**Microplate handler workstation**

**Who and why**
- Cell-culture labs move lidded microplates by hand between an incubator and an imager, at night too.
- We want a bench-top cell in which a robot arm does this, reads each plate's barcode and keeps a few plates in a small rack.

**Volume, cost and maker**
- 100 cells a year.
- Factory cost under €25,000 without the two instruments.
- We are a small machine builder with a machining and sheet-metal shop. No single tool may cost over €5,000.

**Must work with**
- ANSI/SLAS 1-2004 plates, 127.76 × 85.48 mm.
- Incubator: 95 kg, 1,229 mm tall, four feet, the closer pairs 279 mm apart. Plate seat 219 mm above its standing surface.
- Imager: 45 kg, 604 × 425 mm. Plate seat 264 mm above its standing surface, 82 mm inside its face.

**Targets**
- Fits a bench of 2,500 × 900 mm, and stands no more than 1,500 mm above it.
- Enters the lab in sections up to 1,400 mm long.
- At most 320 kg with instruments.
- Payload 0.5 kg.
- Serves plates up to 600 mm from the arm's first turning axis, and from 20 to 530 mm above the deck.
- Puts a plate down within ±0.2 mm.
- Incubator to imager, with barcode, in 15 s.
- Rack for at least three plates, lifted out by hand.
- 230 V, 1,100 W in all.

**People and surroundings**
- Staff work at the bench while it runs. Open sides must be watched. Contact with a hand must stay within ISO/TS 15066: 140 N pressed, 280 N in a blow.
- If power fails, neither arm nor plate may drop.
- Clean lab, 15 to 30 °C. The arm is wiped down, so no loose cables on it.

The designer's answer:

**What the loads really are**

A plate weighs 5 N at most; the arm itself is the load. I estimate 9.5 kg of moving parts, so 93 N, or 98 N with the payload. The worst case for the joints is the stretched arm raised against something by mistake, with the lift's full force at the fingers. The worst case for people is a hand under or beside the arm.

**Lift first, then three upright axes**

A six-axis arm would hold its own weight at the shoulder and the elbow. About 7 kg centred 0.3 m out asks 21 Nm at the shoulder before anything moves. A SCARA with its lift at the wrist needs a quill over 500 mm long standing up from the forearm. I put the lift first: one motor carries the weight and the other joints only accelerate.

Links of 240 and 230 mm, with 200 mm from wrist to plate centre, reach 670 mm. The forearm hangs under the upper arm and the hand under the forearm, so they fold past each other. The fingers crank downward, which brings plate seats from 8 to 608 mm above the deck within a 600 mm stroke.

**A lift that can't press down**

A screw would push down with the motor's full thrust. I use a steel-cord belt, with a freewheel in the lift shaft's wheel, so the motor can only carry the arm. Pressed down, the arm gives its weight and no more.

- Force: 0.5 Nm × 4 on a 12.7 mm pulley radius gives 157 N, about 140 N after losses, against 98 N. The peak is 210 N.
- Speed: one motor turn lifts 20 mm, so 500 mm/s needs 1,500 rpm.
- Brake: 3.2 Nm on the lift shaft holds 250 N, even if the motor's belt breaks.

A second encoder on that shaft reads the height past the freewheel. The carriage rides on two blocks on a size 20 rail. The rail's 760 mm is the stroke, 140 mm of blocks and 10 mm over at each end.

The column is a 6063 extrusion, 120 × 150 mm, with a slotted front chamber for the carriage and a rear one for motor and boards. Folded sheet would need a separate rail beam. Here the rail's seat is milled through the slot.

**Belts in the joints**

Strain-wave gears are stiffer, but three of them weigh on the cost aim and are hard to push back by hand. Two-stage 3GT belts fit inside the links.

| Joint | Ratio | Motor | Rated / peak |
|---|---|---|---|
| Shoulder | 17.8 | 0.2 Nm | 3 / 8 Nm |
| Elbow | 14.8 | 0.13 Nm | 1.5 / 4 Nm |
| Wrist | 10 | 0.06 Nm | 0.5 / 1 Nm |

The stretched arm has about 0.9 kg·m² at the shoulder. The controller holds the tool to 750 mm/s, or 1.1 rad/s at 0.67 m, and 8 Nm reaches that in 0.13 s. At the shoulder's peak the 12 mm belt pulls 8 Nm / 45.8 mm = 175 N.

Each joint hangs in two spaced ball bearings. In a steady push, the lift's whole peak of 210 N at the fingers loads them so:

- shoulder: 210 × 670 / 53 = 2.7 kN
- elbow: 210 × 430 / 29 = 3.1 kN
- wrist: 210 × 200 / 25 = 1.7 kN

Their static ratings are about 5.4, 4.0 and 3.7 kN. The 273 N blow worked out below gives the elbow 273 × 430 / 29 = 4.0 kN, all it has, so it needs larger bearings or a wider spacing.

The links are milled from 6061 billet with 3 mm walls and a 5 mm floor. Castings would be lighter on machine time, but 100 a year doesn't repay their tools. The joint shafts are hollow turned steel.

**Cables that turn with the arm**

Two round cables climb the column in a duct, hang to the carriage in an energy chain and pass the hollow shoulder shaft as preformed coils; one goes on through the elbow. The elbow's coil has about 17 turns of 67 mm, so ±165° is spread over 1.1 m. The wrist turns ±360° and gets a slip ring. Nothing hangs outside.

**Holding a plate without power**

Two jaws on one miniature rail are tied by racks and a pinion. A 23 N spring on one jaw gives 11.5 N at each finger. A 4.9 N plate then needs a friction coefficient of 0.21, which rubber pads should exceed. A stop by the brake while lowering asks 0.5 × 250 / 10 / 23 = 0.54; if the pads slip, the spring must be stronger. The pads are 4 mm thick, so that the steel fingers pass 0.75 mm outside the rack's shelves. The nests leave 0.36 mm a side round the plate and have a 2 mm lead-in.

**A deck light enough for the bench**

The instruments take 140 kg of the 320. A 12.7 mm deck weighs 58 kg in aluminium and 168 kg in steel, so it is aluminium, on a frame sawn from a single extrusion. It divides into two modules, joined by tie plates; the edge band goes on afterwards. The incubator is tall on a narrow base, so all four feet are clamped.

Supplies, relay and network switch lie on a sheet tray that is wired on the bench and slides out between the levelling feet.

**Watching the open sides**

The raised arm's housing tops out 918 mm above the deck. Guards of 580 mm would leave its upper 338 mm open, and end curtains that start at 95 mm would let a hand in under them. So the corner posts are 975 mm high, and polycarbonate panels close the back up to 980 mm. Three light curtains in the posts watch both ends and the front from 15 to 948 mm. The panels' upper edges are free between the rear posts. Over 1,984 mm, 6 mm sheet will yield to a push, so they need a top rail, which isn't in the model yet; how far they then yield is to be tested. The deck leaves too little depth to stop the arm before a hand arrives, so the arm's own force and speed must be safe. Two stop buttons open the same relay.

**Building and servicing**

The frames are bolted and joined, then take plates, posts and tray. The lift drive is built and its motor belt tensioned outside, and the column is lowered over it. The carriage slides in from above. The arm is built from the gripper back to the shoulder and hung in the housing. Motor and boards in the column are reached through a rear hatch, the link drives under screwed panels.

**Check against the brief**

- Bench: met, 2,232 × 774 mm over buttons and screw heads. Height: met, 1,354 mm, set by the incubator.
- Sections: met, the longer is 1,255 mm with its button.
- Mass: about 293 kg by estimate; to be weighed.
- Payload: met for lift force, 140 N against 98 N; elbow bearings to be changed, grip friction to be tested.
- Reach and heights: met, 648 mm with the elbow 35° from straight, and 8 to 608 mm.
- ±0.2 mm: to be tested. The joint encoders sit on the motors and don't see belt stretch, which has to be worked out first.
- 15 s: I estimate 12 s, of which 3 s go into lowering the arm by 430 mm in all at 150 mm/s; slower sideways moves add to it; to be tested.
- Rack: met, four plates, lifted off two pins.
- Power: 450 + 150 W for the instruments, and 450 W of supplies that draw 500 W at 90 % efficiency. That makes 1,100 W at full load, with no margin; to be measured.
- Pressed hand: downward 98 N, upward 210 − 93 = 117 N. The shoulder's 8 Nm stays under 140 N only beyond 57 mm from its axis, and the elbow's 4 Nm beyond 29 mm, so the target is missed close to those joints. Covers must keep hands out of the gaps that close beside both joints; how they can follow a shoulder that swings ±90° and an elbow that swings ±165° has to be worked out. The model that follows doesn't have them, and they hold up its release. A nearly straight arm would also push too hard along its own length, so the controller keeps the elbow at least 35° from straight wherever anything stands ahead of the arm. The joints then give at most (8 + 4) / 0.24 = 50 N across the upper arm and (4 + 1) / 0.23 = 21.7 N across the forearm, which makes √(((50 + 21.7 × cos 35°) / sin 35°)² + 21.7²) = 120 N at wrist or fingers. The arm still reaches 648 mm so. Folded to 165°, the elbow would let through √((((8 − 4) / 0.24 + 21.7 × cos 15°) / sin 15°)² + 21.7²) = 147 N, a miss, so the controller must also stop it at 160°, for 111 N.
- Blow: not shown yet. Downward and upward, the sums below pass by under a tenth on estimated masses, so arm and rotor must be weighed first. 10 kg at 500 mm/s on a trapped hand of 75 N/mm (ISO/TS 15066), with the weight still pressing, would give 98 + √(98² + 10 × 75,000 × 0.5²) = 542 N, and 200 mm/s still 297 N. So the controller never lowers the arm faster than 150 mm/s, which gives 98 + √(98² + 10 × 75,000 × 0.15²) = 261 N. Raised at 200 mm/s against a hand under a rack shelf, the arm would give 117 + √(117² + 9.5 × 75,000 × 0.2²) = 322 N, and the motor's inertia adds to that: its rotor's 190 g, at most 25 mm from the axis, count as up to 0.19 × (4 × 25 / 12.7)² = 12 kg. So wherever less than 120 mm is left between the arm and something above it, the controller raises it at 80 mm/s at most. With 22 kg for arm, rotor and wheels that gives 117 + √(117² + 22 × 75,000 × 0.08²) = 273 N. Sideways at 750 mm/s, the arm's 0.9 / 0.67² = 2 kg give 12 + √(12² + 2 × 75,000 × 0.75²) = 303 N, missed, so the controller must also slow down beside anything that can trap a hand; by how much has to be worked out. Sideways blows, and the pressure under the fingers' edges, are to be tested.
- Open sides: missed in part. Curtains and rear panels rise past the raised arm's 918 mm, but the curtains stand nearer than ISO 13855 asks. The distance stays open: the arm must keep to both force limits, and the buyer has yet to say whether the deck may then stay so shallow.
- Power failure: the brake holds 250 N against 98 N, met; the spring's hold on the plate is to be tested.
- No loose cables: met.
- Wiping and 15 to 30 °C: not shown. The jaws' slots in the gripper's cover, 54 × 8 mm, and the slot in the top of its head, 115 × 5 mm, are open and need seals, and the motors' heat in the closed links is to be worked out.
- Cost: not costed. Belt reductions, four equal servo boards, one frame section and the absence of moulds and castings serve it.
- Tools: not costed. Four extrusion dies are needed; left and right posts share a section, turned end for end.

design.py (build123d, millimetres) builds the pieces and their assembly, and ends with product, the parts list, where each made piece names the folder of its shop programs. Part 1 of 6:

FILE: design.py
"""Microplate handler workstation: a deck with guards, a SCARA arm on a lifting column, a plate hotel and two instruments."""
import math
from functools import cache

from build123d import *


UP, DOWN, LEFT, RIGHT, FRONT, BACK = (0, 0, 1), (0, 0, -1), (-1, 0, 0), (1, 0, 0), (0, -1, 0), (0, 1, 0)
CUT = Mode.SUBTRACT
BOTH = (-1, 1)


def ring(radius, count, first=0):
    return [(radius * math.cos(a), radius * math.sin(a)) for a in (math.radians(first + 360 * k / count) for k in range(count))]


def polar(origin, distance, angle):
    return origin[0] + distance * math.cos(math.radians(angle)), origin[1] + distance * math.sin(math.radians(angle))


def grid(xs, ys):
    return [(x, y) for x in xs for y in ys]


def level(points, z):
    return [(x, y, z) for x, y in points]


def upright(points, y):
    return [(x, y, z) for x, z in points]


def across(points, x):
    return [(x, y, z) for y, z in points]


def centres(belt, pitch, large, small):
    """Distance between two pulleys of so many teeth under a belt of that length."""
    straight, step = belt - pitch * (large + small) / 2, pitch * (large - small) / math.tau
    return (straight + math.sqrt(straight ** 2 - 8 * step ** 2)) / 4


# Metric threads: pitch, tap drill, clearance hole
PITCH = {2: 0.4, 2.5: 0.45, 3: 0.5, 4: 0.7, 5: 0.8, 6: 1, 8: 1.25, 12: 1.75}
CORE = {2: 1.6, 2.5: 2.05, 3: 2.5, 4: 3.3, 5: 4.2, 6: 5, 12: 10.2}
CLEAR = {2: 2.4, 2.5: 2.9, 3: 3.4, 4: 4.5, 5: 5.5, 6: 6.6, 8: 9}
LEAD_IN = 0.5
TIGHT, EASY = -0.02, 0.02  # reamed dowel holes
THIN, SHEET, GAUGE, STRIP, HEAVY = 1.52, 1.9, 3.04, 4.76, 12.7  # stock thicknesses
BEARINGS = {"698": (8, 19, 6), "6001": (12, 28, 8), "6904": (20, 37, 9), "6807": (35, 47, 7), "6809": (45, 58, 7)}
BELTS = {3: (0.38, 1.7, 0.29, 1.2), 5: (0.57, 3.3, 0.5, 1.65)}  # 3GT and 5M, by pitch: pitch line, groove, its sink, belt's back
GROOVE_FLANK = 15

# Deck
DECK_L, DECK_W, DECK_R, DECK_TOP, SEAM = 2190, 770, 50, 125, -130
BAND_T, SEAM_GAP = 1.5, 0.4
UNDER = DECK_TOP - HEAVY
PROFILE_W, PROFILE_H, PROFILE_SIDE, PROFILE_FLANGE = 40, 62, 4, 8
PORT_Y, PORT_Z = 13.5, 18.5
FRAME_Z, FRAME_BOTTOM = UNDER - PROFILE_H / 2, UNDER - PROFILE_H
RAIL_Y, RAIL_END, FOOT_OFFSET = (-313, 298), DECK_L / 2 - 2, -6
BEAM_Y = (RAIL_Y[0] + PROFILE_W / 2, RAIL_Y[1] - PROFILE_W / 2)
BEAM_X = {-1: (-1020, -596, -168), 1: (-92, 476, 1006)}  # by module, left and right
FOOT_X = {-1: (-1003, -176), 1: (-108, 460, 957)}
FOOT_BUSH = (16, 20, 22, 2)  # diameter, length, and those of its flange
PLATE_SCREW_X = {-1: (-1072, -800, -400, -215), 1: (-50, 250, 720, 1042)}
DUCT_D, DUCT_Y, DUCT_X = 25, (-190, 245), -260
TIE_Y, TIE_W, TIE_SCREWS = (-210, 140), 44, (-12, 12)
SKIRT_Z, SKIRT_IN, SKIRT_RETURN = (45, 112), DECK_W / 2 - 2, 10
SKIRT_SPACERS = (SKIRT_IN + RAIL_Y[0] - PROFILE_W / 2, SKIRT_IN - RAIL_Y[1] - PROFILE_W / 2)
PORT_LEVELS = (FRAME_Z - PORT_Z, FRAME_Z + PORT_Z)
END_SCREWS = grid([y + PORT_Y for y in RAIL_Y], PORT_LEVELS)
PANEL_Z = 78
OUTLETS, INLET, NETWORK = (206, 112, 26), (40, 44, 26), (-186, 26, 22)  # y, width and height of the cut-out
FUSE_Y, STOP_Y, RESET_Y = 108, -190, -130
BUTTON_HOLE = 22.4  # for 22 mm pilot devices
DECK_STOP, DECK_STOP_T, DECK_STOP_ROOM = (218, -222), 5, 44  # a second stop button, beside the hotel: the plate's thickness there, and its nut's room
FLANGE_EAR = 6
TRAY_X, TRAY_T, TRAY_SCREW_X, TRAY_FRONT = (-570, -225), 2.66, (-545, -250), -140  # one bay wide: let down, it slides out between the feet
UNITS = {  # on the tray: middle, then length, width, height; the first three take the deck's plugs in their fronts
    "Network switch": ((-510, TRAY_FRONT + 35), (100, 70, 25)), "Tray inlet": ((-425, TRAY_FRONT + 25), (50, 50, 30)), "Safety relay": ((-335, TRAY_FRONT + 50), (114, 100, 23)),
    "Logic supply": ((-490, 30), (129, 97, 30)), "Brake chopper": ((-300, 30), (80, 50, 25)), "Motor supply": ((-410, 170), (215, 115, 30))}
TERMINAL, TERMINAL_Y, TERMINAL_SCREWS = (80, 50, 28), -85, grid((-30, 30), (0,))  # on the first beam, behind the connectors' skirt
MAINS_COVER_X, MAINS_COVER_SCREW_X = (1 - RAIL_END, BEAM_X[-1][0] - 10), -1052
EARTH_STUD, SKIRT_EARTH_Y, BEAM_EARTH_Y, PLATE_EARTHS = (-404, -25), -12, 90, ((-910, 140), (-30, 190))
COVER_EARTH, RAIL_EARTH_X = (-1060, -160), -1052

# Guards: a post is drawn from the deck's corner inward
POST_H, POST_WALL, POST_CAP_T = 975, 2.5, STRIP  # past the raised arm, whose housing tops out 918 above the deck
FRONT_POST, REAR_POST = (80, 80), (103, 95)
FRONT_PORTS, REAR_PORTS = ((9, 71), (36, 71), (48, 9)), ((9, 86), (94, 45), (60, 9))
REAR_LEAD, FRONT_LEAD, CURTAIN_LEAD_D = (48, 42), (63, 33), 13
WINDOW_Z, EMITTER_X, EMITTER_W, CURTAIN = (15, 948), 63, 26, 28
FRONT_BEAM, FRONT_SLIT, FRONT_SLIT_Z = 10.5, 12, (15, WINDOW_Z[1])  # the front's light runs outside hotel and reader, too low for a hand to pass under it
FRONT_BAR, FRONT_BAR_Z = (24, 15), (4, POST_H - 1)
EMITTER_SCREWS = grid((EMITTER_X - 27, EMITTER_X + 27), (104, 482, 860))
STRAP_Y, STRAP_T = 38, 4
END_BAR_SCREWS, FRONT_BAR_SCREWS, CURTAIN_EARTH = grid((STRAP_Y,), (215, 745)), grid((STRAP_Y,), (77, 970)), (STRAP_Y, EMITTER_SCREWS[-1][1])
FIN_Y, FIN_W, FIN_T, SHIELD_T = 25, 32, 5, 6
SHIELD_FACE = DECK_W / 2 - FIN_Y - FIN_T
SHIELD_SCREW_X, SHIELD_SCREW_Z = REAR_POST[0] + 22, (70, 490, 910)
SHIELD_HALF, SHIELD_Z, SHIELD_SEAM, SHIELD_STRIP = DECK_L / 2 - REAR_POST[0] - 2, (4, 980), -150, (14, 1, 2)  # the strip's width, lips and web
SHIELD_BLOCK, SHIELD_BLOCK_X, SHIELD_BLOCK_SCREWS = (50, -21, 7, 22), (-480, -20, 640), grid((-15, 15), (-14,))  # length, front, back, height
POST_FOOT, POST_FOOT_Y, POST_FOOT_SCREWS = (50, 38), -329, ((-13, 0), (13, 0))

# Stations
NEST, NEST_R = (86.2, 128.5), 2  # takes an ANSI/SLAS 1-2004 microplate, 85.48 x 127.76, with corners down to R1.58
NEST_GAP = 58  # in the long rims, where the pads take the plate by its flange, under its lid
HOTEL_AT, HOTEL_W, HOTEL_D, HOTEL_BASE_T, HOTEL_TOP_T, HOTEL_TOP_D = (135, -352), 100, 140, 12, 9, 62
UPRIGHT_W, UPRIGHT_T, UPRIGHT_H = 38.1, 9.525, 298
UPRIGHT_X, UPRIGHT_ENDS, UPRIGHT_PAIR = (HOTEL_W - UPRIGHT_W) / 2, 6, 4
SHELF_T, SHELF_W, SHELF_D, NEST_DEPTH, NEST_LEAD_IN, NEST_Y = 9, 92, 137, 3, 2, 70
RUNG_Z, SHELF_SCREW_Z = [36 + 22.5 * k for k in range(11)], 3
SHELF_Z, HOTEL_TOP_HOLES = RUNG_Z[::3], (-42, 0, 42)
HOTEL_PINS, HOTEL_PIN = ((0, 35), (0, 120)), (8, 11, 8)  # diameter, height, stud
HANDLE_SPAN, HANDLE_H, HANDLE_Y = 80, 48, 48
GUIDE_D, GUIDE_H, GUIDE_X, GUIDE_FOOT = 12.7, 298, (-23, 23), (19, 8)
READER_AT, READER_POST, READER_POST_H = (-110, -350), 25.4, 82
READER_BLOCK, READER_X, READER = (-36, 13, 32, 23), -17, (41, 30, 28)
READER_SCREWS, READER_LEAD, READER_LEAD_D = grid((-28,), (-8, 8)), (-106, -335), 7
READER_WINDOW, READ_AT = (-21, 13, 22, 16), 115  # toward the robot: middle, width, height; how far before it a plate's middle is held
INCUBATOR_X, INCUBATOR_Y, INCUBATOR_Z = (-938, -569), (-270, 205), (161, 182, 1045, 1354)
DOOR_X, DOOR_Z, COOLER_X = (-1002, -955), (189, 1034), (-995, -465)
INCUBATOR_FEET, INCUBATOR_NEST = ((-898, -230, 180), (-619, -230, 0), (-898, 165, 135), (-619, 165, 90)), (-480, -35, 350)
FOOT_D, LOCATOR_PLAY, LOCATOR_SCREWS, FOOT_CLAMP_GAP = 50, 0.4, grid((58,), (-16, 16)), 9
IMAGER_X, IMAGER_Y, IMAGER_Z, IMAGER_R = (278, 882), (-180, 245), (400, 432), 45
IMAGER_SLOT, TOWER, TOWER_HOOD = (496, -45, 102, 362), (496, 595, -25, 104, 582), 36
IMAGER_NEST = (360, 28, 392)
IMAGER_FEET, IMAGER_FOOT_H = ((325, 200, 0), (835, 200, 180), (325, -135, 0), (835, -135, 0)), 6  # the rear two stand in locators
IMAGER_STOP, IMAGER_STOP_SCREWS, IMAGER_STOP_SLOT = (IMAGER_FEET[-1][0] + FOOT_D / 2, 1005, -150, 105), grid((925,), (-115, 70)), (897, -105, 14, 40)
INSTRUMENT_LEADS = ((-700, 150), (560, 150))

# Column: x across, y back from its face, z from the bench
COLUMN_AT, COLUMN_W, COLUMN_D, COLUMN_R, COLUMN_WALL, SLOT_W = (-119, 135), 120, 150, 28, 4, 74
ADAPTER, ADAPTER_T, FOOT, FOOT_T, FOOT_Y = (210, 194), 19, (186, 176), 8, 70
ADAPTER_SCREWS, ADAPTER_DOWELS = grid((-76, 76), (20, 100)), grid((60,), (0, 140))  # both dowels stand in the right plate
DOWEL_SUNK, DOWEL_SLOT, ADAPTER_CLEAR = 9, 2, 7
FOOT_SCREWS, FOOT_DOWELS = grid((-82, 82), (-7, 147)), grid((-76, 76), (40,))
COLUMN_Z, CAP_T = (DECK_TOP + ADAPTER_T + FOOT_T, 1035), 19
WEB_Y = (62, 70)
COLUMN_PORTS = ((-52, 8), (52, 8), (-48, 66), (48, 66), (-20, 142))
COLUMN_LEAD, COLUMN_LEAD_D, LEAD_NOTCH = (-16, 119), 30, (-26, 18, 195)
HATCH, HATCH_WRAP, HATCH_LAP = (104, 180, 527), 60, 17  # width, bottom and top of the opening in the back; how far its cover goes round and beyond
HATCH_SCREWS = grid((-8, 26), (HATCH[1] - HATCH_LAP / 2, HATCH[2] + HATCH_LAP / 2))
CAP_GROOVES, CAP_GROOVE = (-16, 16), (3.2, 1)
RISER_W, RISER_D, RISER_Y, RISER_TOP = 31.75, 7.938, -5.5, 749
RISER_SCREWS = ((0, 9), (0, 27))
GUARD, GUARD_Y = (SLOT_W - 1, 191), RISER_Y + RISER_D + THIN  # its back is flush with the inside of the slot's lips, which guide the energy chain
GUARD_WING, GUARD_NOTCH = (10, 30, 2.5), (RISER_W + 2, 15)  # beside the riser its top leans out: length, angle, radius; width and depth of the notch between
SHOE, SHOE_SCREWS = (25, 14, 36), grid((-7.5, 7.5), (GUARD_Y + 5,))
CABLE_D, CABLE_PAIR, SADDLE = {-1: 5, 1: 3.5}, 5, (21, 8, 7)  # the arm cable and the hand cable lie so far off the middle under their saddles
SIDE_PANEL, SIDE_PANEL_AT = (46, 106), (97, 215)
SIDE_FITTINGS, SIDE_SCREWS = (32, -11, -37), grid((-18, 18), (-48, 48))
BRAKE_BUTTON, BUTTON_SUNK = ((17, 14), (10, 38)), (7, 6)  # its plunger lies so deep in a fixed tube

# Lift
LIFT_RANGE, OVERTRAVEL = (-30, 570), 10
GUIDE_RAIL_X, GUIDE_RAIL, GUIDE_RAIL_Z = -26, (20, 15.5), (230, 990)  # size 20 low profile rail
GUIDE_RAIL_HOLES = [GUIDE_RAIL_Z[0] + 20 + 60 * k for k in range(13)]
BLOCK, BLOCK_SCREWS = (42, 69, 28), grid((-16, 16), (-16, 16))
BLOCK_Z = [end - lift - way * (OVERTRAVEL + BLOCK[1] / 2) for way, end, lift in zip(BOTH, GUIDE_RAIL_Z, LIFT_RANGE)]
BUFFER, BUFFER_STUD, BUFFER_AT, BUFFER_POST = 15, 8, (-37, 30), 65
LIFT_X, LIFT_TEETH, LIFT_STAGE, LIFT_STAGE_BELT = 17, 16, (72, 18), 300  # 7 of the motor pulley's teeth are in mesh, and pull 80 N at the peak
LIFT_Z, LIFT_BELT = 190, 1710
LIFT_MOTOR_Z = LIFT_Z + centres(LIFT_STAGE_BELT, 3, *LIFT_STAGE)
IDLER_Z = LIFT_Z + centres(LIFT_BELT, 5, LIFT_TEETH, LIFT_TEETH)
LIFT_BELT_Y, LIFT_WHEEL_Y = (36, 48), (50.5, 60.5)
FREEWHEEL_D = 32  # in the lift wheel: the motor can only carry the arm, which never presses down with more than its own 93 N
HEIGHT_ENCODER = (36, 18, 2)  # on the lift shaft, so that it reads the arm's height past the freewheel: diameter, length, flange
BRACKET_Y, BRACKET_HALF, BRACKET_BOSS, BRACKET_TOP = (71, 77, 97), 32, 20, 318
BRACKET_SCREWS, LIFT_COVER_SCREWS, LIFT_MOTOR_SCREWS = grid((LIFT_X - 13, LIFT_X + 13), (86,)), grid((-14, 14), (-14, 14)), ring(35, 4, 45)
LIFT_MOTOR, LIFT_FLANGE_T = (60, 44, 8), 6  # diameter; lengths of motor and encoder; the flange is a 60 mm servo's, with holes on 70
BRAKE, BRAKE_HUB, BRAKE_SCREWS = (71, 19), (10, 16), ring(32, 3, 270)  # on the lift shaft, where it holds 250 N without the motor's belt; the hub's bore and outside
CARRIAGE_Y, CARRIAGE_Z, CARRIAGE_LEFT = (24, WEB_Y[0] - BLOCK[2]), (COLUMN_Z[0] + BUFFER_POST + BUFFER - LIFT_RANGE[0], COLUMN_Z[1] - BUFFER - LIFT_RANGE[1]), -49
LUG_Z, LUG_W, LUG_Y, LEDGE, CARRIAGE_RAMP = (318, 374), 11, 56, 3, 2
CLAMP_SCREWS = grid((29, 52), (LUG_Z[0] + 5, LUG_Z[1] - 5))
CLAMP_WINDOW, CLAMP_COVER_LAP = (CARRIAGE_Y[0] - 3, LUG_Y + 4, LUG_Z[0] - 3, LUG_Z[1] + 3), (5, 14)
CLAMP_COVER_SCREWS = grid((sum(CLAMP_WINDOW[:2]) / 2,), (CLAMP_WINDOW[2] - 7, CLAMP_WINDOW[3] + 7))
TENSIONER, TENSIONER_SCREWS = (30, 12, -50, 17), (-40, -26)
TENSIONER_SEAT, TENSIONER_SUNK = (34, -60, 8), 1  # milled into the web with the rail's seat, as the carriage passes close before the idler: width, lower end, radius; depth
CARRIER_X, CARRIER_Z, CARRIER_SCREWS = (-46, 46), (302, 522), grid((0, 40), (310,))
LIFT_BOARD_AT, CONTROLLER_AT = (-2, 344), (0, 447)
CHAIN, CHAIN_BORE, CHAIN_R, CHAIN_L, CHAIN_TAB = (10, 14), (7, 10), 40, 500, (2, 24)  # energy chain: outside, inside, bend, length, end brackets
CHAIN_Y, CHAIN_FIXED_Z, CHAIN_SCREW_Y = (COLUMN_WALL + CARRIAGE_Y[0]) / 2, 690, 17  # it hangs 3 clear of the lips and of the carriage
CHAIN_SCREWS, CHAIN_BRACKET, CHAIN_BRACKET_SCREWS = grid((CHAIN_SCREW_Y,), (6, 18)), (7, 60), grid((CHAIN_SCREW_Y,), (CHAIN_FIXED_Z - 29, CHAIN_FIXED_Z - 9))
CONDUIT, CONDUIT_Y, CONDUIT_Z = (7, 14, 0.7), 54.5, (240, 760)  # on the left wall, it leads the cables up to the chain

# Arm: each link's x runs from its own axis to the next
SHOULDER_AHEAD, UPPER_L, FORE_L, TOOL_L = 75, 240, 230, 200
SHOULDER_ANGLE, ELBOW_ANGLE, WRIST_ANGLE = -17, -112, -51
SHOULDER_SWING, ELBOW_SWING, WRIST_SWING = 90, 165, 360
HOUSING_Z, UPPER_Z, FORE_Z, HAND_Z = 410, 333, 279, 252
SHOULDER_R, ELBOW_R, WRIST_R = 52, 48, 45
HOUSING_H, HOUSING_CAP_T, HOUSING_WALL, HOUSING_BACK, HOUSING_SEAT = 53, 10, 8, SHOULDER_AHEAD + RISER_Y - 2, 24
LEG_X, LEG_W, LEG_H, LEG_SCREW_Z = 27, 14, 38, (7, 31)
LEG_DOWEL, LEG_DOWEL_Z, HOUSING_NOTCH = (5, 16), sum(LEG_SCREW_Z) / 2, (11, 33)  # the cables are laid in the notch with their plugs on
HOUSING_PAD = (2, 40, 47)  # the corner and the top of the step that their saddle stands on
HOUSING_CAP_SCREWS = [*grid((-48, 48), (HOUSING_BACK - 8,)), *ring(48, 4, 45)[2:]]
LIP = 2  # under a joint's lower bearing
SHOULDER_SUNK = 36  # the shoulder's lower bearing lies so far down in the fixed pulley, 53 from the upper one
SHOULDER_RETAINER, ELBOW_RETAINER = (54.5, 78, 34.5), (43.5, 62, 26.75)  # bore, outside, radius of the screws
LOCKNUTS, COLLAR_H = {45: (65, 10), 35: (52, 8), 20: (32, 6)}, 8  # DIN 981 KM9, KM7 and KM4 by thread: outside, height
UPPER_H, UPPER_RIM, FORE_H, FORE_RIM, LINK_WALL, LINK_FLOOR = 68, 8, 42, 7, 3, 5
RIM_W, RIM_CHAMFER, RIM_LEDGE, PANEL_START, PANEL_CLEAR = 6, 3, 15, 46, 55
LOBE_R, LOBE_BLEND, LOBE_X = 4.5, 7.5, (52, 208)
UPPER_PEDESTAL, FORE_PEDESTAL, ELBOW_FLANGE_D, FLANGE_T = 24, FORE_H, 86, 6
UPPER_ROOT, FORE_ROOT = (68, 43, 29.5), (66, 36, 28)  # a pedestal's diameter, its shaft's pilot, the radius of the flange's six screws
SHOULDER_PIN, ELBOW_PIN = (UPPER_ROOT[2], 6, 28, 14.5), (37, 8, 35, 13.5)  # hard stops: radius, diameter, length, how far it is sunk
SHOULDER_GROOVE, ELBOW_GROOVE, STOP_PAST = (7, 5), (13.6, 10), 1  # width and depth; degrees past the range
STOP_PAD_L, STOP_SLEEVE = 24, (7.8, 13, 9)  # urethane: a pad at each end of the shoulder's groove, a sleeve on the elbow's pin
PAD_SWING = [SHOULDER_SWING + STOP_PAST + math.degrees(s / SHOULDER_PIN[0]) for s in ((SHOULDER_PIN[1] + SHOULDER_GROOVE[0]) / 2, STOP_PAD_L + (SHOULDER_PIN[1] - SHOULDER_GROOVE[0]) / 2)]
ELBOW_SEAT, ELBOW_FLOOR, ELBOW_FLOOR_X, JOINT_BELT_Z, JOINT_PULLEY_W = 38, 16, 194.5, 34, 14
ELBOW_BOSS, ELBOW_CUP = 60, (40, 65, 43.5)  # the boss reaches up into its pulley, and sets the bearings 29 apart; the cup's hub, bore and floor
WRIST_D, WRIST_H, WRIST_NECK, WRIST_SPIGOT, WRIST_SCREWS = 84, 20, (78, 5), (44, 16), ring(31, 4, 45)
WRIST_BOSS, WRIST_LIP_D = 50, 32  # the housing's spigot reaches up into the forearm's boss, and sets the bearings 25 apart
SPIGOT_RELIEF = 0.3  # the spigot ends so far under the forearm's lip, and the housing seats on its flange alone
WRIST_HOLE, WRIST_HOLE_Z, WRIST_HOLE_ANGLES = (4, 4), -15, range(12, 360, 60)  # round the housing's ring: diameter and depth
WRIST_BELT_Z, WRIST_PULLEY_W, WRIST_NUT_Z, WRIST_NUT_ROOM = 22, 8, 23, 42  # the pulley's recess takes the nut's socket
TOOL_FLANGE, TOOL_PILOT, TOOL_SCREWS, TOOL_PIN = 56, 20, ring(20, 4, 45), (0, 20)
KEY, KEYWAY, ELBOW_KEY_Z, WRIST_KEY_Z = (3, 6, 1.8), 1.4, ELBOW_SEAT + 3.5, WRIST_SPIGOT[1] + 3.5  # DIN 6885 3 x 3 x 6, shallow for the hollow shafts: it clocks a pulley that the nut clamps
SLIP_POSTS, SLIP_POST_H, SLIP_SCREWS = ((0, -33), (0, 33)), 25, ((-10, 0), (10, 0))
DUCT, DUCT_RUN, DUCT_Z = (7, 7, 0.7), (96, 186), 38  # on the forearm's wall, it leads the gripper's lead past belt and wheel
CLIP_ANGLE, CLIP_R, CLIP_H, CLIP_SCREW = 135, 22, 10, (0, -6)  # on the slip ring's bridge, it holds that lead so high over it

# Two-stage 3GT belt drives of the rotary joints. Each pinion has at least six teeth in mesh; the shoulder's peak pulls 58 N in the 6 mm belt and 175 N in the 12 mm one
MOTOR_TEETH, WHEEL_TEETH, PINION_TEETH, SHOULDER_TEETH, ELBOW_TEETH, WRIST_TEETH = 18, 60, 18, 96, 80, 54
MOTOR_BELT, SHOULDER_BELT, ELBOW_BELT, WRIST_BELT = 219, 345, 291, 225
MOTOR_SPAN = centres(MOTOR_BELT, 3, WHEEL_TEETH, MOTOR_TEETH)
COUNTER, COUNTER_SCREWS, TALL_BLOCK, LOW_BLOCK, COUNTER_LIP = (26, 40), ((0, -14.5), (0, 14.5)), 26, 15, 1.5
COUNTER_SEAT = BEARINGS["698"][1] + EASY  # retaining compound fixes the upper bearing in it, and the lower one floats
END_FLOAT = 0.2  # of the lift shaft and of the countershafts' lower bearings, so that no screw loads their balls
TALL_POST, LOW_POST, MOTOR_POSTS, MOTOR_SCREWS, TAKE_UP = 40, 22, ((0, -27.5), (0, 27.5)), ring(13, 3), 3
MOTOR_D, TALL_MOTOR, LOW_MOTOR, ENCODER_H, COUNTER_END = 45, 24, 14, 6, 11


class Drive:
    """Where a joint's countershaft and motor stand in their link."""

    def __init__(self, name, link, axis, teeth, belt, toward_counter, toward_motor, tall=True):
        self.name, self.link, self.ratio = name, link, teeth / PINION_TEETH * WHEEL_TEETH / MOTOR_TEETH
        self.block, self.post, self.motor_h, self.belt_w = (TALL_BLOCK, TALL_POST, TALL_MOTOR, 12) if tall else (LOW_BLOCK, LOW_POST, LOW_MOTOR, 6)
        self.axis, self.teeth, self.span, self.toward_counter = axis, teeth, centres(belt, 3, teeth, PINION_TEETH), toward_counter
        self.counter_at = polar(axis, self.span, toward_counter)
        self.motor_at = polar(self.counter_at, MOTOR_SPAN, toward_motor)
        self.counter = Pos(*self.counter_at) * Rot(0, 0, toward_counter)
        self.wheel = Pos(*self.counter_at) * Rot(0, 0, toward_motor)
        self.motor = Pos(*self.motor_at) * Rot(0, 0, toward_motor)


SHOULDER_DRIVE = Drive("shoulder", "upper arm", (0, 0), SHOULDER_TEETH, SHOULDER_BELT, -11, 55)
ELBOW_DRIVE = Drive("elbow", "upper arm", (UPPER_L, 0), ELBOW_TEETH, ELBOW_BELT, 167, 232)
WRIST_DRIVE = Drive("wrist", "forearm", (FORE_L, 0), WRIST_TEETH, WRIST_BELT, 180, 180, tall=False)
DRIVES = (SHOULDER_DRIVE, ELBOW_DRIVE, WRIST_DRIVE)

# In the shoulder's and the elbow's hollow shaft each cable is a preformed coil between two saddles
COIL_R, COIL_PITCH = {-1: 15.75, 1: 10.75}, 7
CABLE_BRIDGE_POST, CABLE_BRIDGE_STUD, BRIDGE_SADDLE = 12, 8, (98, 24)  # the bridge carries both cables over the upper arm's drives
CABLE_BRIDGE_Z = LINK_FLOOR + TALL_POST + GAUGE + CABLE_BRIDGE_POST
CABLE_BRIDGE = ((75, 33), (86, 33), (86, 11), (108, 11), (162, -12), (162, -45), (176, -45), (176, -28), (206, -28), (206, -3), (186, -1), (124, 27), (124, 36), (92, 45), (75, 45))


class Tail:
    """Where cables run into a coil or out of it: their heading, the face that they lie on, their saddle's distance, and the sides of it that are taken."""

    def __init__(self, heading, z, along, sides):
        self.way, self.along, self.middle = Pos(0, 0, z) * Rot(0, 0, heading), along, sum(COIL_R[side] for side in sides) / len(sides)
        self.aside = self.middle + CABLE_PAIR * sum(sides)
        self.saddle = self.way * Pos(along, -self.aside) * Rot(0, 0, 90)


HOUSING_TAIL, UPPER_TAIL = Tail(238, HOUSING_PAD[2], -50, BOTH), Tail(27, LINK_FLOOR, 42, BOTH)
BRIDGE_TAIL, FORE_TAIL = Tail(0, CABLE_BRIDGE_Z + GAUGE, -40, (1,)), Tail(18, LINK_FLOOR, 41, (1,))
UPPER_SLOT, FORE_SLOT = 15, 12  # by which they leave the pedestals

# Gripper: x toward the fingers, z up, with 0 at its top
BODY_X, BODY_W, BODY_H, BODY_DECK, BODY_WALL = (-36, 48), 90, 23.5, 4, 3
BODY_COVER_SCREWS = grid((-31.5, 37.5), (-40.5, 40.5))
BODY_SIDE_HOLES, BODY_TOP_HOLES = ((10, -9), (0, -19), (20, -19)), grid((0, 20), (-39, 39))
HEAD_SLOT, HEAD_COVER_HOLES = (59.5, 5, 115), grid((-44, -14, 14, 44), (-10,))  # the slot in the head's top: x, width, length
HEAD_X, HEAD_W, HEAD_Z, HEAD_BACK, HEAD_WALL = (BODY_X[1], 75), 146, (-46.5, -1.5), 4, 2
PINION_Z, MODULE, GRIP_TEETH, RACK = -13.5, 0.5, 20, (68, 5, 4)
HEAD_SCREWS, HEAD_COVER_SCREWS, GEAR_MOTOR_SCREWS = (grid((-y, y), (PINION_Z,)) for y in (41, HEAD_W / 2 - 3.5, 6))
JAW_RAIL, JAW_RAIL_L, JAW_RAIL_Z, JAW_RAIL_HOLES = (9, 6.5), 141, -33, range(-60, 61, 20)  # MGN9
JAW_BLOCK, JAW_BLOCK_SCREWS = (39.9, 20, 10), grid((-8, 8), (-7.5, 7.5))  # MGN9H: it bears 18.6 Nm, and a finger's peak asks 6.3
OPENING, OPENINGS, PAD_T, FINGER_OFFSET = 85.5, (75, 135), 4, 21
JAW_Y = OPENING / 2 + PAD_T - FINGER_OFFSET
JAW_RANGE = [(o - OPENING) / 2 for o in OPENINGS]
JAW_X, JAW_T, JAW_W, JAW_NECK = HEAD_X[0] + HEAD_BACK + JAW_BLOCK[2], 3.5, 24, 7
JAW_END = JAW_W / 2
JAW_LEDGE, RACK_RELIEF, TONGUE, TONGUE_PLAY = 1, (7, 1), 1.5, 0.1  # a jaw lies against its block's edge, clears the other jaw's rack, and keys into the finger's mount
RACK_HOLES, RACK_TEETH, SPRING_POSTS, SPRING_X, SPRING_D, SPRING_POST_D = (3, 15), (26, 67), (-62, 9), 70, 8, 5
MOUNT_X, MOUNT_H, MOUNT_SCREWS, FINGER_SCREWS = (77.5, 104), 14, (-5.5, 5.5), (88, 95)
FINGER_DOWELS, FINGER_DOWEL, FINGER_SLOT = (82.5, 100.5), (3, 10), 1  # in a hole and a slot, they hold the pad's height to 0.15, and bear a touch-down
FINGER_BAR, FINGER_CRANK, FINGER_TIP, FINGER_BLADE, PAD = 12, 141, 243, (-88, -77), (50, 4)
PAD_Z, GRIP_HEIGHT = FINGER_BLADE[0] + PAD[1] / 2, 0.5  # the pads are flush with the blades, and grip so far over the plate's seat

# Circuit boards
BOARD_T, BOARD_GAP = 1.6, 4
SERVO_BOARD, SERVO_HOLES = (70, 30), ((-31, -11), (10, 11))
SERVO_SOCKETS = {"bus in": (29.5, 7.2), "bus out": (29.5, -7.2), "motor": (19, 7.2), "encoder": (19, -7.2)}
CONTROLLER, CONTROLLER_HOLES = (76, 110), grid((-33, 33), (-50, 50))
CONTROLLER_SOCKETS = {"supply": (30, -30), "arm": (30, -10), "hand": (30, 10), "lift": (-30, -30), "brake": (-30, -10), "panel": (-30, 10), "network": (0, 44),
                      "phases": (-30, 30), "height": (16, 44)}
GRIPPER_BOARD, GRIPPER_HOLES, GRIPPER_BOARD_AT = (26, 68), ((0, -30), (0, 30)), (-19, 0, -9)
GRIPPER_SOCKETS = {"bus": (8.5, 17), "motor": (8.5, -17)}
SOCKETS = {  # with their plugs; leads that could be mixed up have different numbers of ways
    "Supply socket": (7.4, 15.7, 17.6), "Bus socket": (7.4, 12.7, 17.6), "Phase socket": (4.4, 12.7, 17.6), "Brake socket": (4.4, 9.7, 17.6), "Panel socket": (4.2, 13.3, 7.3),
    "Signal socket": (4.2, 10.8, 7.3), "Ethernet socket": (4.2, 8.3, 7.3), "Side socket": (6, 10.8, 4.3), "Hand socket": (6, 9.5, 4.3)}
SERVO_KINDS = {"bus in": "Bus socket", "bus out": "Bus socket", "motor": "Phase socket", "encoder": "Signal socket"}
CONTROLLER_KINDS = {"supply": "Supply socket", "arm": "Bus socket", "hand": "Bus socket", "lift": "Bus socket", "brake": "Brake socket", "panel": "Panel socket", "network": "Ethernet socket",
                    "phases": "Phase socket", "height": "Signal socket"}
UPPER_BOARDS = (Pos(122, 29, LINK_FLOOR + BOARD_GAP), Pos(128, -29, LINK_FLOOR + BOARD_GAP) * Rot(0, 0, 180))
FORE_BOARD = Pos(76, 0, LINK_FLOOR + BOARD_GAP) * Rot(0, 0, 90)


# ---------------------------------------------------------------- features, used inside BuildPart

def facing(point, way):
    """A place whose z points along way."""
    return Location(Plane(point, x_dir=BACK if way[0] else RIGHT, z_dir=way))


def spots(place, points):
    """Points of a pattern in the plane of the place that carries it."""
    return [tuple((place * Pos(*p)).position)[:2] for p in points]


def slab(sketch, low, high, mode=Mode.ADD, plane=Plane.XY):
    """A sketch, extruded from low to high along the plane's normal."""
    extrude(plane.offset(low).location * sketch, high - low, dir=plane.z_dir, mode=mode)


def rectangle(x0, x1, y0, y1, radius=0):
    with BuildSketch() as shape:
        with Locations(((x0 + x1) / 2, (y0 + y1) / 2)):
            RectangleRounded(abs(x1 - x0), abs(y1 - y0), radius) if radius else Rectangle(abs(x1 - x0), abs(y1 - y0))
    return shape.sketch


def polygon(*corners):
    """Corners (x, y), or (x, y, radius) where one is rounded."""
    with BuildSketch() as shape:
        with BuildLine():
            Polyline([c[:2] for c in corners], close=True)
        make_face()
        for x, y, radius in (c for c in corners if len(c) > 2):
            fillet(shape.vertices().sort_by_distance((x, y, 0))[0], radius)
    return shape.sketch


def discs(d, points=((0, 0),)):
    with BuildSketch() as shape:
        with Locations(*points):
            Circle(d / 2)
    return shape.sketch


def slots(width, travel, places):
    with BuildSketch() as shape:
        with Locations(*places):
            SlotCenterToCenter(travel, width)
    return shape.sketch


def block(x0, x1, y0, y1, z0, z1, mode=Mode.ADD, radius=0):
    slab(rectangle(x0, x1, y0, y1, radius), min(z0, z1), max(z0, z1), mode)


def rod(d, z0, z1, mode=Mode.ADD, points=((0, 0),), plane=Plane.XY):
    slab(discs(d, points), z0, z1, mode, plane)


@cache
def lathed(*profile):
    """A solid about Z from corners (diameter, z), or (diameter, z, chamfer)."""
    corners, points = [Vector(c[0] / 2, 0, c[1]) for c in profile], []
    for k, (corner, given) in enumerate(zip(corners, profile)):
        near = (corners[k - 1], corners[(k + 1) % len(corners)])
        points += [corner + (other - corner).normalized() * given[2] for other in near] if len(given) > 2 else [corner]
    return Solid.revolve(Face(Wire.make_polygon(points)), 360, Axis.Z)


def turned(*profile, mode=Mode.ADD):
    add(lathed(*profile), mode=mode)


def sink(points, way, *steps):
    """Holes at points of a face that looks along way; steps are (diameter, depth) down the wall."""
    tool = lathed((0, 0), *((d, -depth) for d, depth in steps), *([(0, -steps[-1][1])] if steps[-1][0] else []))
    with Locations(*(facing(p, way) for p in points)):
        add(tool, mode=CUT)


def hole(d, points, way, depth):
    sink(points, way, (d, 0), (d, depth))


def blind_hole(d, points, way, depth):
    sink(points, way, (d, 0), (d, depth), (0, depth + 0.3 * d))


def seat(d, points, way, depth):
    sink(points, way, (d + 2 * LEAD_IN, 0), (d, LEAD_IN), (d, depth))


def counterbore(m, points, way, head, depth):
    sink(points, way, (1.5 * m + 2, 0), (1.5 * m + 2, head), (CLEAR[m], head), (CLEAR[m], depth))


def countersink(m, points, way, depth):
    sink(points, way, (2.24 * m, 0), (CLEAR[m], (2.24 * m - CLEAR[m]) / 2), (CLEAR[m], depth))


def tapped(m, points, way, grip):
    """Blind threads for screws that go in by grip."""
    thread = round(grip + 1.6 * PITCH[m], 1)
    drilled = round(thread + 1.7 * PITCH[m], 1)
    sink(points, way, (m, 0), (m, thread), (CORE[m], thread), (CORE[m], drilled), (0, drilled + 0.3 * CORE[m]))


def break_top(part, size):
    chamfer(part.faces().filter_by(Plane.XY).sort_by(Axis.Z)[-1].outer_wire().edges(), size)


def tip_d(teeth, pitch):
    return teeth * pitch / math.pi - 2 * BELTS[pitch][0]


@cache
def tooth_gaps(teeth, pitch):
    """A timing pulley's grooves: round roots between open flanks."""
    _, width, sunk, _ = BELTS[pitch]
    centre = (tip_d(teeth, pitch) / 2 - sunk, 0)
    roots = [polar(centre, width / 2, way * (90 + GROOVE_FLANK)) for way in BOTH]
    with BuildSketch() as gap:
        with BuildLine():
            ThreePointArc(roots[0], polar(centre, width / 2, 180), roots[1])
            Polyline(roots[0], *(polar(root, width / 2, way * GROOVE_FLANK) for root, way in zip(roots, BOTH)), roots[1])
        make_face()
    with BuildSketch() as gaps:
        with PolarLocations(0, teeth):
            add(gap.sketch)
    return gaps.sketch


@cache
def toothed(teeth, pitch):
    """The section of a timing pulley."""
    with BuildSketch() as shape:
        Circle(tip_d(teeth, pitch) / 2)
        add(tooth_gaps(teeth, pitch), mode=CUT)
    return shape.sketch


def flatted(d, play=0):
    """A shaft's section with one flat, toward +x."""
    with BuildSketch() as shape:
        Circle((d + play) / 2)
        add(rectangle(flat_at(d) + play / 2, d, -d, d), mode=CUT)
    return shape.sketch


def flat_at(d):
    return d / 2 - (1 if d > 8 else 0.5)


def link_outline(length, r0, r1, inset=0, lobes=()):
    """Two circles and their tangents; lobes are screw bosses that stand in from both sides."""
    r0, r1 = r0 - inset, r1 - inset
    lean = math.asin((r0 - r1) / length)
    out, along = Vector(math.sin(lean), math.cos(lean)), Vector(math.cos(lean), -math.sin(lean))
    side = lambda s, t=0: out * (r0 - t) + along * s
    start, end, reach = side(0), Vector(length, 0) + out * r1, LOBE_R + LOBE_BLEND
    with BuildSketch() as shape:
        with BuildLine():
            CenterArc((0, 0), r0, 180, -90 - math.degrees(lean))
            for s in lobes:
                Line(start, side(s - reach))
                TangentArc(side(s - reach), side(s - LOBE_R, LOBE_BLEND), tangent=along)
                ThreePointArc(side(s - LOBE_R, LOBE_BLEND), side(s, reach), side(s + LOBE_R, LOBE_BLEND))
                TangentArc(side(s + LOBE_R, LOBE_BLEND), start := side(s + reach), tangent=out)
            Line(start, end)
            CenterArc((length, 0), r1, 0, 90 - math.degrees(lean))
            mirror(about=Plane.XZ)
        make_face()
    return shape.sketch


def lobe_points(length, r0, r1):
    lean, r = math.asin((r0 - r1) / length), r0 - LINK_WALL - LOBE_BLEND
    return [(r * math.sin(lean) + s * math.cos(lean), way * (r * math.cos(lean) - s * math.sin(lean))) for s in LOBE_X for way in BOTH]


def arc_slot(centre, radius, width, start, end):
    with BuildSketch() as shape:
        with BuildLine(mode=Mode.PRIVATE) as path:
            CenterArc(centre, radius, start, end - start)
        SlotArc(path.wire(), width)
    return shape.sketch


def flat_piece(outline, thickness, *openings):
    with BuildPart() as piece:
        slab(outline, 0, thickness)
        for opening in openings:
            slab(opening, 0, thickness, CUT)
    return piece.part


# ---------------------------------------------------------------- places

COLUMN = Pos(*COLUMN_AT)
HOUSING = COLUMN * Pos(0, -SHOULDER_AHEAD, HOUSING_Z)
UPPER = COLUMN * Pos(0, -SHOULDER_AHEAD, UPPER_Z) * Rot(0, 0, SHOULDER_ANGLE)
ELBOW = UPPER * Pos(UPPER_L, 0)
FORE = ELBOW * Pos(0, 0, FORE_Z - UPPER_Z) * Rot(0, 0, ELBOW_ANGLE)
WRIST = FORE * Pos(FORE_L, 0)
HAND = WRIST * Pos(0, 0, HAND_Z - FORE_Z) * Rot(0, 0, WRIST_ANGLE)
HOTEL, READER_PLACE = Pos(*HOTEL_AT, DECK_TOP), Pos(*READER_AT, DECK_TOP)
POST_FEET = {side: Pos(side * (DECK_L / 2 - FRONT_POST[0] - POST_FOOT[0] / 2), POST_FOOT_Y, DECK_TOP) for side in BOTH}
SHIELD_BLOCKS = [Pos(x, SHIELD_FACE, DECK_TOP) for x in SHIELD_BLOCK_X]
INCUBATOR_STANDS, IMAGER_STANDS = ([Pos(x, y, DECK_TOP) * Rot(0, 0, angle) for x, y, angle in feet] for feet in (INCUBATOR_FEET, IMAGER_FEET))
LOCATORS = INCUBATOR_STANDS + IMAGER_STANDS[:2]
GUIDES = [(x, -GUIDE_FOOT[0] / 2 - 0.5) for x in GUIDE_X]
UPPER_LINK, FORE_LINK = (UPPER_L, SHOULDER_R, ELBOW_R), (FORE_L, ELBOW_R, WRIST_R)


def port_x(beam):
    """The first beam is turned over, so that its bolts miss the feet."""
    return beam - PORT_Y if beam == BEAM_X[-1][0] else beam + PORT_Y


def corner(side, end, points):
    """Points of a post on the deck; side and end are the signs of its x and y."""
    return [(side * (DECK_L / 2 - x), end * (DECK_W / 2 - y)) for x, y in points]


# ---------------------------------------------------------------- deck

def deck_outline(inset):
    return rectangle(-DECK_L / 2 + inset, DECK_L / 2 - inset, -DECK_W / 2 + inset, DECK_W / 2 - inset, DECK_R - inset)


def deck_plate(side):
    mine = lambda points: level([p for p in points if side * (p[0] - SEAM) > 0], 0)
    with BuildPart() as plate:
        slab(deck_outline(BAND_T), 0, HEAVY)
        block(SEAM + side * SEAM_GAP / 2, -side * DECK_L, -DECK_W, DECK_W, 0, HEAVY, CUT)
        rod(COLUMN_LEAD_D + 2, 0, HEAVY, CUT, spots(COLUMN, [COLUMN_LEAD]))
        tapped(5, level(grid(PLATE_SCREW_X[side], RAIL_Y), 0), DOWN, 8)
        tapped(4, mine(PLATE_EARTHS), DOWN, 7)
        countersink(5, mine([*corner(side, -1, FRONT_PORTS), *corner(side, 1, REAR_PORTS), *spots(HOTEL, GUIDES), READER_AT]), DOWN, HEAVY)
        countersink(5, mine([p for place in SHIELD_BLOCKS for p in spots(place, SHIELD_BLOCK_SCREWS)]), DOWN, HEAVY)
        hole(CURTAIN_LEAD_D, mine([*corner(side, 1, [REAR_LEAD]), *corner(side, -1, [FRONT_LEAD])]), DOWN, HEAVY)
        hole(DUCT_D, mine(INSTRUMENT_LEADS), DOWN, HEAVY)
        hole(6, mine(spots(COLUMN, ADAPTER_SCREWS)), DOWN, HEAVY)
        stations = [*spots(POST_FEET[side], POST_FOOT_SCREWS), *spots(HOTEL, HOTEL_PINS), *IMAGER_STOP_SCREWS]
        hole(5, mine(stations + [p for place in LOCATORS for p in spots(place, LOCATOR_SCREWS)]), DOWN, HEAVY)
        if side > 0:
            hole(READER_LEAD_D, mine([READER_LEAD]), DOWN, HEAVY)
            sink(mine([DECK_STOP]), DOWN, (DECK_STOP_ROOM, 0), (DECK_STOP_ROOM, HEAVY - DECK_STOP_T), (BUTTON_HOLE, HEAVY - DECK_STOP_T), (BUTTON_HOLE, HEAVY))
            blind_hole(6 + TIGHT, level(spots(COLUMN, ADAPTER_DOWELS), HEAVY), UP, DOWEL_SUNK)
    return plate.part


def make_left_plate():
    return deck_plate(-1)


def make_right_plate():
    return deck_plate(1)


def frame_section():
    """The frame's extrusion, with two M6 screw ports at one side."""
    y, z, boss_y, boss_z = PROFILE_W / 2 - PROFILE_SIDE, PROFILE_H / 2 - PROFILE_FLANGE, PORT_Y - 5.5, PORT_Z - 5.5
    half = [(-y, z, 2), (boss_y, z, 1), (boss_y, boss_z, 4), (y, boss_z, 1)]
    with BuildSketch() as section:
        RectangleRounded(PROFILE_W, PROFILE_H, 1.5)
        add(polygon(*half, *((a, -b, r) for a, b, r in half[::-1])), mode=CUT)
        add(discs(CORE[6], grid((PORT_Y,), (-PORT_Z, PORT_Z))), mode=CUT)
    return section.sketch


def port_threads(m, points, way, grip):
    hole(m, points, way, grip + 2 * PITCH[m])


def frame_rail(side):
    with BuildPart() as rail:
        slab(frame_section(), *sorted((SEAM, side * RAIL_END)), plane=Plane.YZ)
        port_threads(6, across(grid((PORT_Y,), (-PORT_Z, PORT_Z)), side * RAIL_END), (side, 0, 0), 14)
        hole(CLEAR[6], upright(grid(map(port_x, BEAM_X[side]), (-PORT_Z, PORT_Z)), -PROFILE_W / 2), FRONT, PROFILE_W)
        hole(4, upright(grid(BEAM_X[side], (-PORT_Z, PORT_Z)), -PROFILE_W / 2), FRONT, PROFILE_SIDE)
        hole(4, upright(grid(BEAM_X[side], (-PORT_Z, PORT_Z)), PROFILE_W / 2), BACK, 12)
        hole(CLEAR[5], level(grid(PLATE_SCREW_X[side], (0,)), -PROFILE_H / 2), DOWN, PROFILE_H)
        hole(FOOT_BUSH[0] + TIGHT, level(grid(FOOT_X[side], (FOOT_OFFSET,)), -PROFILE_H / 2), DOWN, PROFILE_FLANGE)
        if side < 0:
            hole(DUCT_D, [(DUCT_X, -PROFILE_W / 2, 0)], FRONT, PROFILE_W)
            hole(4, level(grid((*TRAY_SCREW_X, MAINS_COVER_SCREW_X), (0,)), -PROFILE_H / 2), DOWN, PROFILE_FLANGE)
            for way in (FRONT, BACK):
                hole(4, [(RAIL_EARTH_X, way[1] * PROFILE_W / 2, 0)], way, PROFILE_SIDE)
    return rail.part


def make_left_rail():
    return frame_rail(-1)


def make_right_rail():
    return frame_rail(1)


def make_cross_beam():
    with BuildPart() as beam:
        slab(frame_section(), -BEAM_Y[1], -BEAM_Y[0], plane=Plane.XZ)
        for y, way in zip(BEAM_Y, (FRONT, BACK)):
            port_threads(6, upright(grid((PORT_Y,), (-PORT_Z, PORT_Z)), y), way, 15)
        hole(DUCT_D, across(grid(DUCT_Y, (0,)), -PROFILE_W / 2), LEFT, PROFILE_W)
        hole(6, level([(0, y + dy) for y in TIE_Y for dy in TIE_SCREWS], -PROFILE_H / 2), DOWN, PROFILE_FLANGE)
        hole(4, across(spots(Pos(TERMINAL_Y, 0), TERMINAL_SCREWS), PROFILE_W / 2), RIGHT, PROFILE_SIDE)
        hole(4, [(-PROFILE_W / 2, BEAM_EARTH_Y, 0)], LEFT, PROFILE_SIDE)
    return beam.part


TIE_X = (BEAM_X[-1][-1], BEAM_X[1][0])


def make_tie_plate():
    """Joins the two modules under their neighbouring beams."""
    return flat_piece(rectangle(TIE_X[0] - PROFILE_W / 2, TIE_X[1] + PROFILE_W / 2, -TIE_W / 2, TIE_W / 2, 4), STRIP, discs(CLEAR[6], grid(TIE_X, TIE_SCREWS)))

def long_skirt(side):
    end = side * (DECK_L / 2 - DECK_R - SKIRT_RETURN - 0.5)
    return flat_piece(rectangle(SEAM + side * 0.3, end, *SKIRT_Z, 0.5), SHEET, discs(CLEAR[4], grid(BEAM_X[side], PORT_LEVELS)))


def make_left_skirt():
    return long_skirt(-1)


def make_right_skirt():
    return long_skirt(1)


def ear_points(socket):
    return grid((-socket[1] / 2 - FLANGE_EAR, socket[1] / 2 + FLANGE_EAR), (0,))


EAR_Y = [socket[0] + y for socket in (OUTLETS, INLET, NETWORK) for y, _ in ear_points(socket)]


def end_skirt_openings(side):
    """Seen along x: (y, z)."""
    with BuildSketch() as openings:
        add(discs(CLEAR[6], END_SCREWS))
        if side < 0:
            for y, w, h in (OUTLETS, INLET, NETWORK):
                add(rectangle(y - w / 2, y + w / 2, PANEL_Z - h / 2, PANEL_Z + h / 2, 1))
            add(discs(CLEAR[3], grid(EAR_Y, (PANEL_Z,))))
            add(discs(12.4, [(FUSE_Y, PANEL_Z)]))
            add(discs(CLEAR[4], [(SKIRT_EARTH_Y, PANEL_Z)]))
        else:
            add(discs(BUTTON_HOLE, [(STOP_Y, PANEL_Z), (RESET_Y, PANEL_Z)]))
    return openings.sketch


def end_skirt(side):
    """Its inner face lies on x = 0, and its corners curve back toward the deck's middle."""
    bend = DECK_R - 2
    with BuildPart() as skirt:
        slab(rectangle(side * SHEET, -side * 200, -SKIRT_IN - SHEET, SKIRT_IN + SHEET, bend + SHEET), *SKIRT_Z)
        slab(rectangle(0, -side * 200, -SKIRT_IN, SKIRT_IN, bend), *SKIRT_Z, CUT)
        block(-side * (bend + SKIRT_RETURN), -side * 200, -DECK_W, DECK_W, *SKIRT_Z, CUT)
        slab(end_skirt_openings(side), -SHEET, SHEET, CUT, Plane.YZ)
    return skirt.part


def make_connector_skirt():
    return end_skirt(-1)


def make_button_skirt():
    return end_skirt(1)


def unit_screws(size):
    return [(way * (size[0] / 2 - 15), way * (size[1] / 2 - 12)) for way in BOTH]


TRAY_SCREWS = grid(TRAY_SCREW_X, RAIL_Y)
UNIT_SCREWS = [p for at, size in UNITS.values() for p in spots(Pos(*at), unit_screws(size))]
MAINS_COVER_SCREWS = grid((MAINS_COVER_SCREW_X,), RAIL_Y)


def under_rails(ends, thickness, *openings):
    """A sheet across both rails, with room for the heads of the deck plate's screws."""
    heads = discs(11, grid([x for x in PLATE_SCREW_X[-1] if ends[0] < x < ends[1]], RAIL_Y))
    return flat_piece(rectangle(*ends, RAIL_Y[0] - 10, RAIL_Y[1] + 10, 4), thickness, heads, *openings)


def make_tray():
    """It is wired on the bench and plugged in."""
    vents = slots(5, 60, grid((-510, -400, -290), (240, 251, 262)) + grid((-510, -400, -290), (-180, -169, -158)))
    return under_rails(TRAY_X, TRAY_T, discs(CLEAR[4], [*TRAY_SCREWS, *UNIT_SCREWS, EARTH_STUD]), vents)


def make_mains_cover():
    """Shuts the bay behind the mains connectors from below."""
    return under_rails(MAINS_COVER_X, TRAY_T, discs(CLEAR[4], [*MAINS_COVER_SCREWS, COVER_EARTH]))


# ---------------------------------------------------------------- guards

def post_outline(size, inset=0):
    (w, d), r = size, max(2 - inset, 1)
    return polygon((inset, inset, DECK_R - inset), (w - inset, inset, r), (w - inset, d - inset, r), (inset, d - inset, r))


def post_section(rear):
    size, ports = (REAR_POST, REAR_PORTS) if rear else (FRONT_POST, FRONT_PORTS)
    with BuildSketch() as section:
        add(post_outline(size))
        add(post_outline(size, POST_WALL), mode=CUT)
        for x, y in ports:
            to_side, to_face = size[0] - x, min(y, size[1] - y)
            add(rectangle(x, size[0] - 1, y - 1.5, y + 1.5) if to_side < to_face else rectangle(x - 1.5, x + 1.5, y, 1 if y < 20 else size[1] - 1))
        add(discs(9, ports))
        add(discs(CORE[5], ports), mode=CUT)
        if rear:
            add(rectangle(size[0] - 1, size[0] + FIN_W, FIN_Y, FIN_Y + FIN_T, 0.5))
    return section.sketch


def window(middle, width, heights=WINDOW_Z):
    return rectangle(middle - width / 2, middle + width / 2, *heights, 3.5)


def post(rear, mirrored):
    (side, face), ports = (REAR_POST, REAR_PORTS) if rear else (FRONT_POST, FRONT_PORTS)
    with BuildPart() as piece:
        slab(post_section(rear), 0, POST_H)
        port_threads(5, level(ports, 0), DOWN, 17)
        port_threads(5, level(ports[::2], POST_H), UP, 11.3)
        slab(window(EMITTER_X, EMITTER_W), -face, POST_WALL - face, CUT, Plane.XZ)
        if rear:
            hole(CLEAR[3], upright(EMITTER_SCREWS, face), BACK, POST_WALL)
            hole(3, across([CURTAIN_EARTH], side), RIGHT, POST_WALL)
            hole(4, upright(grid((SHIELD_SCREW_X,), SHIELD_SCREW_Z), FIN_Y), FRONT, FIN_T)
        else:
            slab(window(FRONT_BEAM, FRONT_SLIT, FRONT_SLIT_Z), side - POST_WALL, side, CUT, Plane.YZ)
            hole(CLEAR[3], across(END_BAR_SCREWS + FRONT_BAR_SCREWS, side), RIGHT, POST_WALL)
        if mirrored:
            mirror(about=Plane.YZ, mode=Mode.REPLACE)
    return piece.part


def make_front_left_post():
    return post(False, False)


def make_front_right_post():
    return post(False, True)


def make_rear_left_post():
    return post(True, True)


def make_rear_right_post():
    return post(True, False)


def post_cap(size, ports, mirrored):
    """Unscrewed, it lets the curtains' bars out at the top."""
    with BuildPart() as cap:
        slab(post_outline(size), 0, POST_CAP_T)
        countersink(5, level(ports[::2], POST_CAP_T), UP, POST_CAP_T)
        if mirrored:
            mirror(about=Plane.YZ, mode=Mode.REPLACE)
    return cap.part


def make_front_cap():
    return post_cap(FRONT_POST, FRONT_PORTS, False)


def make_front_right_cap():
    return post_cap(FRONT_POST, FRONT_PORTS, True)


def make_rear_left_cap():
    return post_cap(REAR_POST, REAR_PORTS, True)


def make_rear_cap():
    return post_cap(REAR_POST, REAR_PORTS, False)


def make_post_foot():
    with BuildPart() as foot:
        block(-POST_FOOT[0] / 2, POST_FOOT[0] / 2, -POST_FOOT[1] / 2, POST_FOOT[1] / 2, 0, HEAVY, radius=2)
        countersink(5, level(POST_FOOT_SCREWS, HEAVY), UP, HEAVY)
    return foot.part


SHIELD_SCREWS = grid([side * (DECK_L / 2 - SHIELD_SCREW_X) for side in BOTH], SHIELD_SCREW_Z)


def shield_panel(side):
    """Each panel lifts out after three screws, and frees the column's hatch."""
    outline = rectangle(SHIELD_SEAM + side * SHIELD_STRIP[2], side * SHIELD_HALF, *SHIELD_Z, 3)
    return flat_piece(outline, SHIELD_T, discs(5.5, [p for p in SHIELD_SCREWS if side * p[0] > 0]))


def make_shield():
    return shield_panel(1)


def make_short_shield():
    return shield_panel(-1)


def make_shield_block():
    """The shield's lower edge stands in its slot, free to grow with the warmth."""
    length, front, back, height = SHIELD_BLOCK
    with BuildPart() as piece:
        block(-length / 2, length / 2, front, back, 0, height, radius=2)
        block(-length, length, -SHIELD_T - 0.5, 0.5, SHIELD_Z[0], height, CUT)
        tapped(5, level(SHIELD_BLOCK_SCREWS, 0), DOWN, 7.3)
    return piece.part


# ---------------------------------------------------------------- stations

UPRIGHT_SCREWS = grid([side * UPRIGHT_X + x for side in BOTH for x in (-UPRIGHT_ENDS, UPRIGHT_ENDS)], (UPRIGHT_T / 2,))
SHELF_SCREW_X = [side * UPRIGHT_X + x for side in BOTH for x in (-UPRIGHT_PAIR, UPRIGHT_PAIR)]
HANDLE_SCREWS = grid((-HANDLE_SPAN / 2, HANDLE_SPAN / 2), (HANDLE_Y,))


def make_hotel_base():
    with BuildPart() as base:
        block(-HOTEL_W / 2, HOTEL_W / 2, 0, HOTEL_D, 0, HOTEL_BASE_T, radius=3)
        block(-32, 32, 50, 105, 0, HOTEL_BASE_T, CUT, 8)
        countersink(4, level(UPRIGHT_SCREWS, 0), DOWN, HOTEL_BASE_T)
        rod(HOTEL_PIN[0] + 0.1, 0, HOTEL_BASE_T, CUT, HOTEL_PINS[:1])  # the hotel lifts off two tapered pins, in a hole and a slot
        slab(slots(HOTEL_PIN[0] + 0.1, 3, [Pos(*HOTEL_PINS[1]) * Rot(0, 0, 90)]), 0, HOTEL_BASE_T, CUT)
    return base.part


def make_hotel_upright():
    with BuildPart() as bar:
        block(-UPRIGHT_W / 2, UPRIGHT_W / 2, -UPRIGHT_T / 2, UPRIGHT_T / 2, 0, UPRIGHT_H)
        for z, way, grip in ((0, DOWN, 8), (UPRIGHT_H, UP, 11)):
            tapped(4, level(grid((-UPRIGHT_ENDS, UPRIGHT_ENDS), (0,)), z), way, grip)
        heights = [z + SHELF_SCREW_Z - HOTEL_BASE_T for z in RUNG_Z]
        countersink(3, upright(grid((-UPRIGHT_PAIR, UPRIGHT_PAIR), heights), -UPRIGHT_T / 2), FRONT, UPRIGHT_T)
    return bar.part


def nest_outline():
    return rectangle(-NEST[0] / 2, NEST[0] / 2, NEST_Y - NEST[1] / 2, NEST_Y + NEST[1] / 2, NEST_R)


def nest(rim):
    """What is cut from a rim at that height: the plate's pocket, its lead-in, and the gaps for the pads."""
    with BuildPart() as room:
        slab(nest_outline(), rim - NEST_DEPTH, rim)
        extrude(Pos(0, 0, rim - NEST_LEAD_IN) * nest_outline(), NEST_LEAD_IN, dir=UP, taper=-45)
        block(-SHELF_W / 2, SHELF_W / 2, NEST_Y - NEST_GAP / 2, NEST_Y + NEST_GAP / 2, rim - NEST_DEPTH, rim)
    return room.part


def make_hotel_shelf():
    half, waist = SHELF_W / 2, 39
    with BuildPart() as shelf:
        side = [(half, 0, 1), (half, SHELF_D - 25, 3), (waist, SHELF_D - 18, 8), (waist, SHELF_D, 3)]
        slab(polygon(*side, *((-x, y, r) for x, y, r in side[::-1])), 0, SHELF_T)
        add(nest(SHELF_T), mode=CUT)
        block(-29, 29, 22, SHELF_D - 16, 0, SHELF_T, CUT, 8)
        tapped(3, upright(grid(SHELF_SCREW_X, (SHELF_SCREW_Z,)), 0), FRONT, 6.5)
    return shelf.part
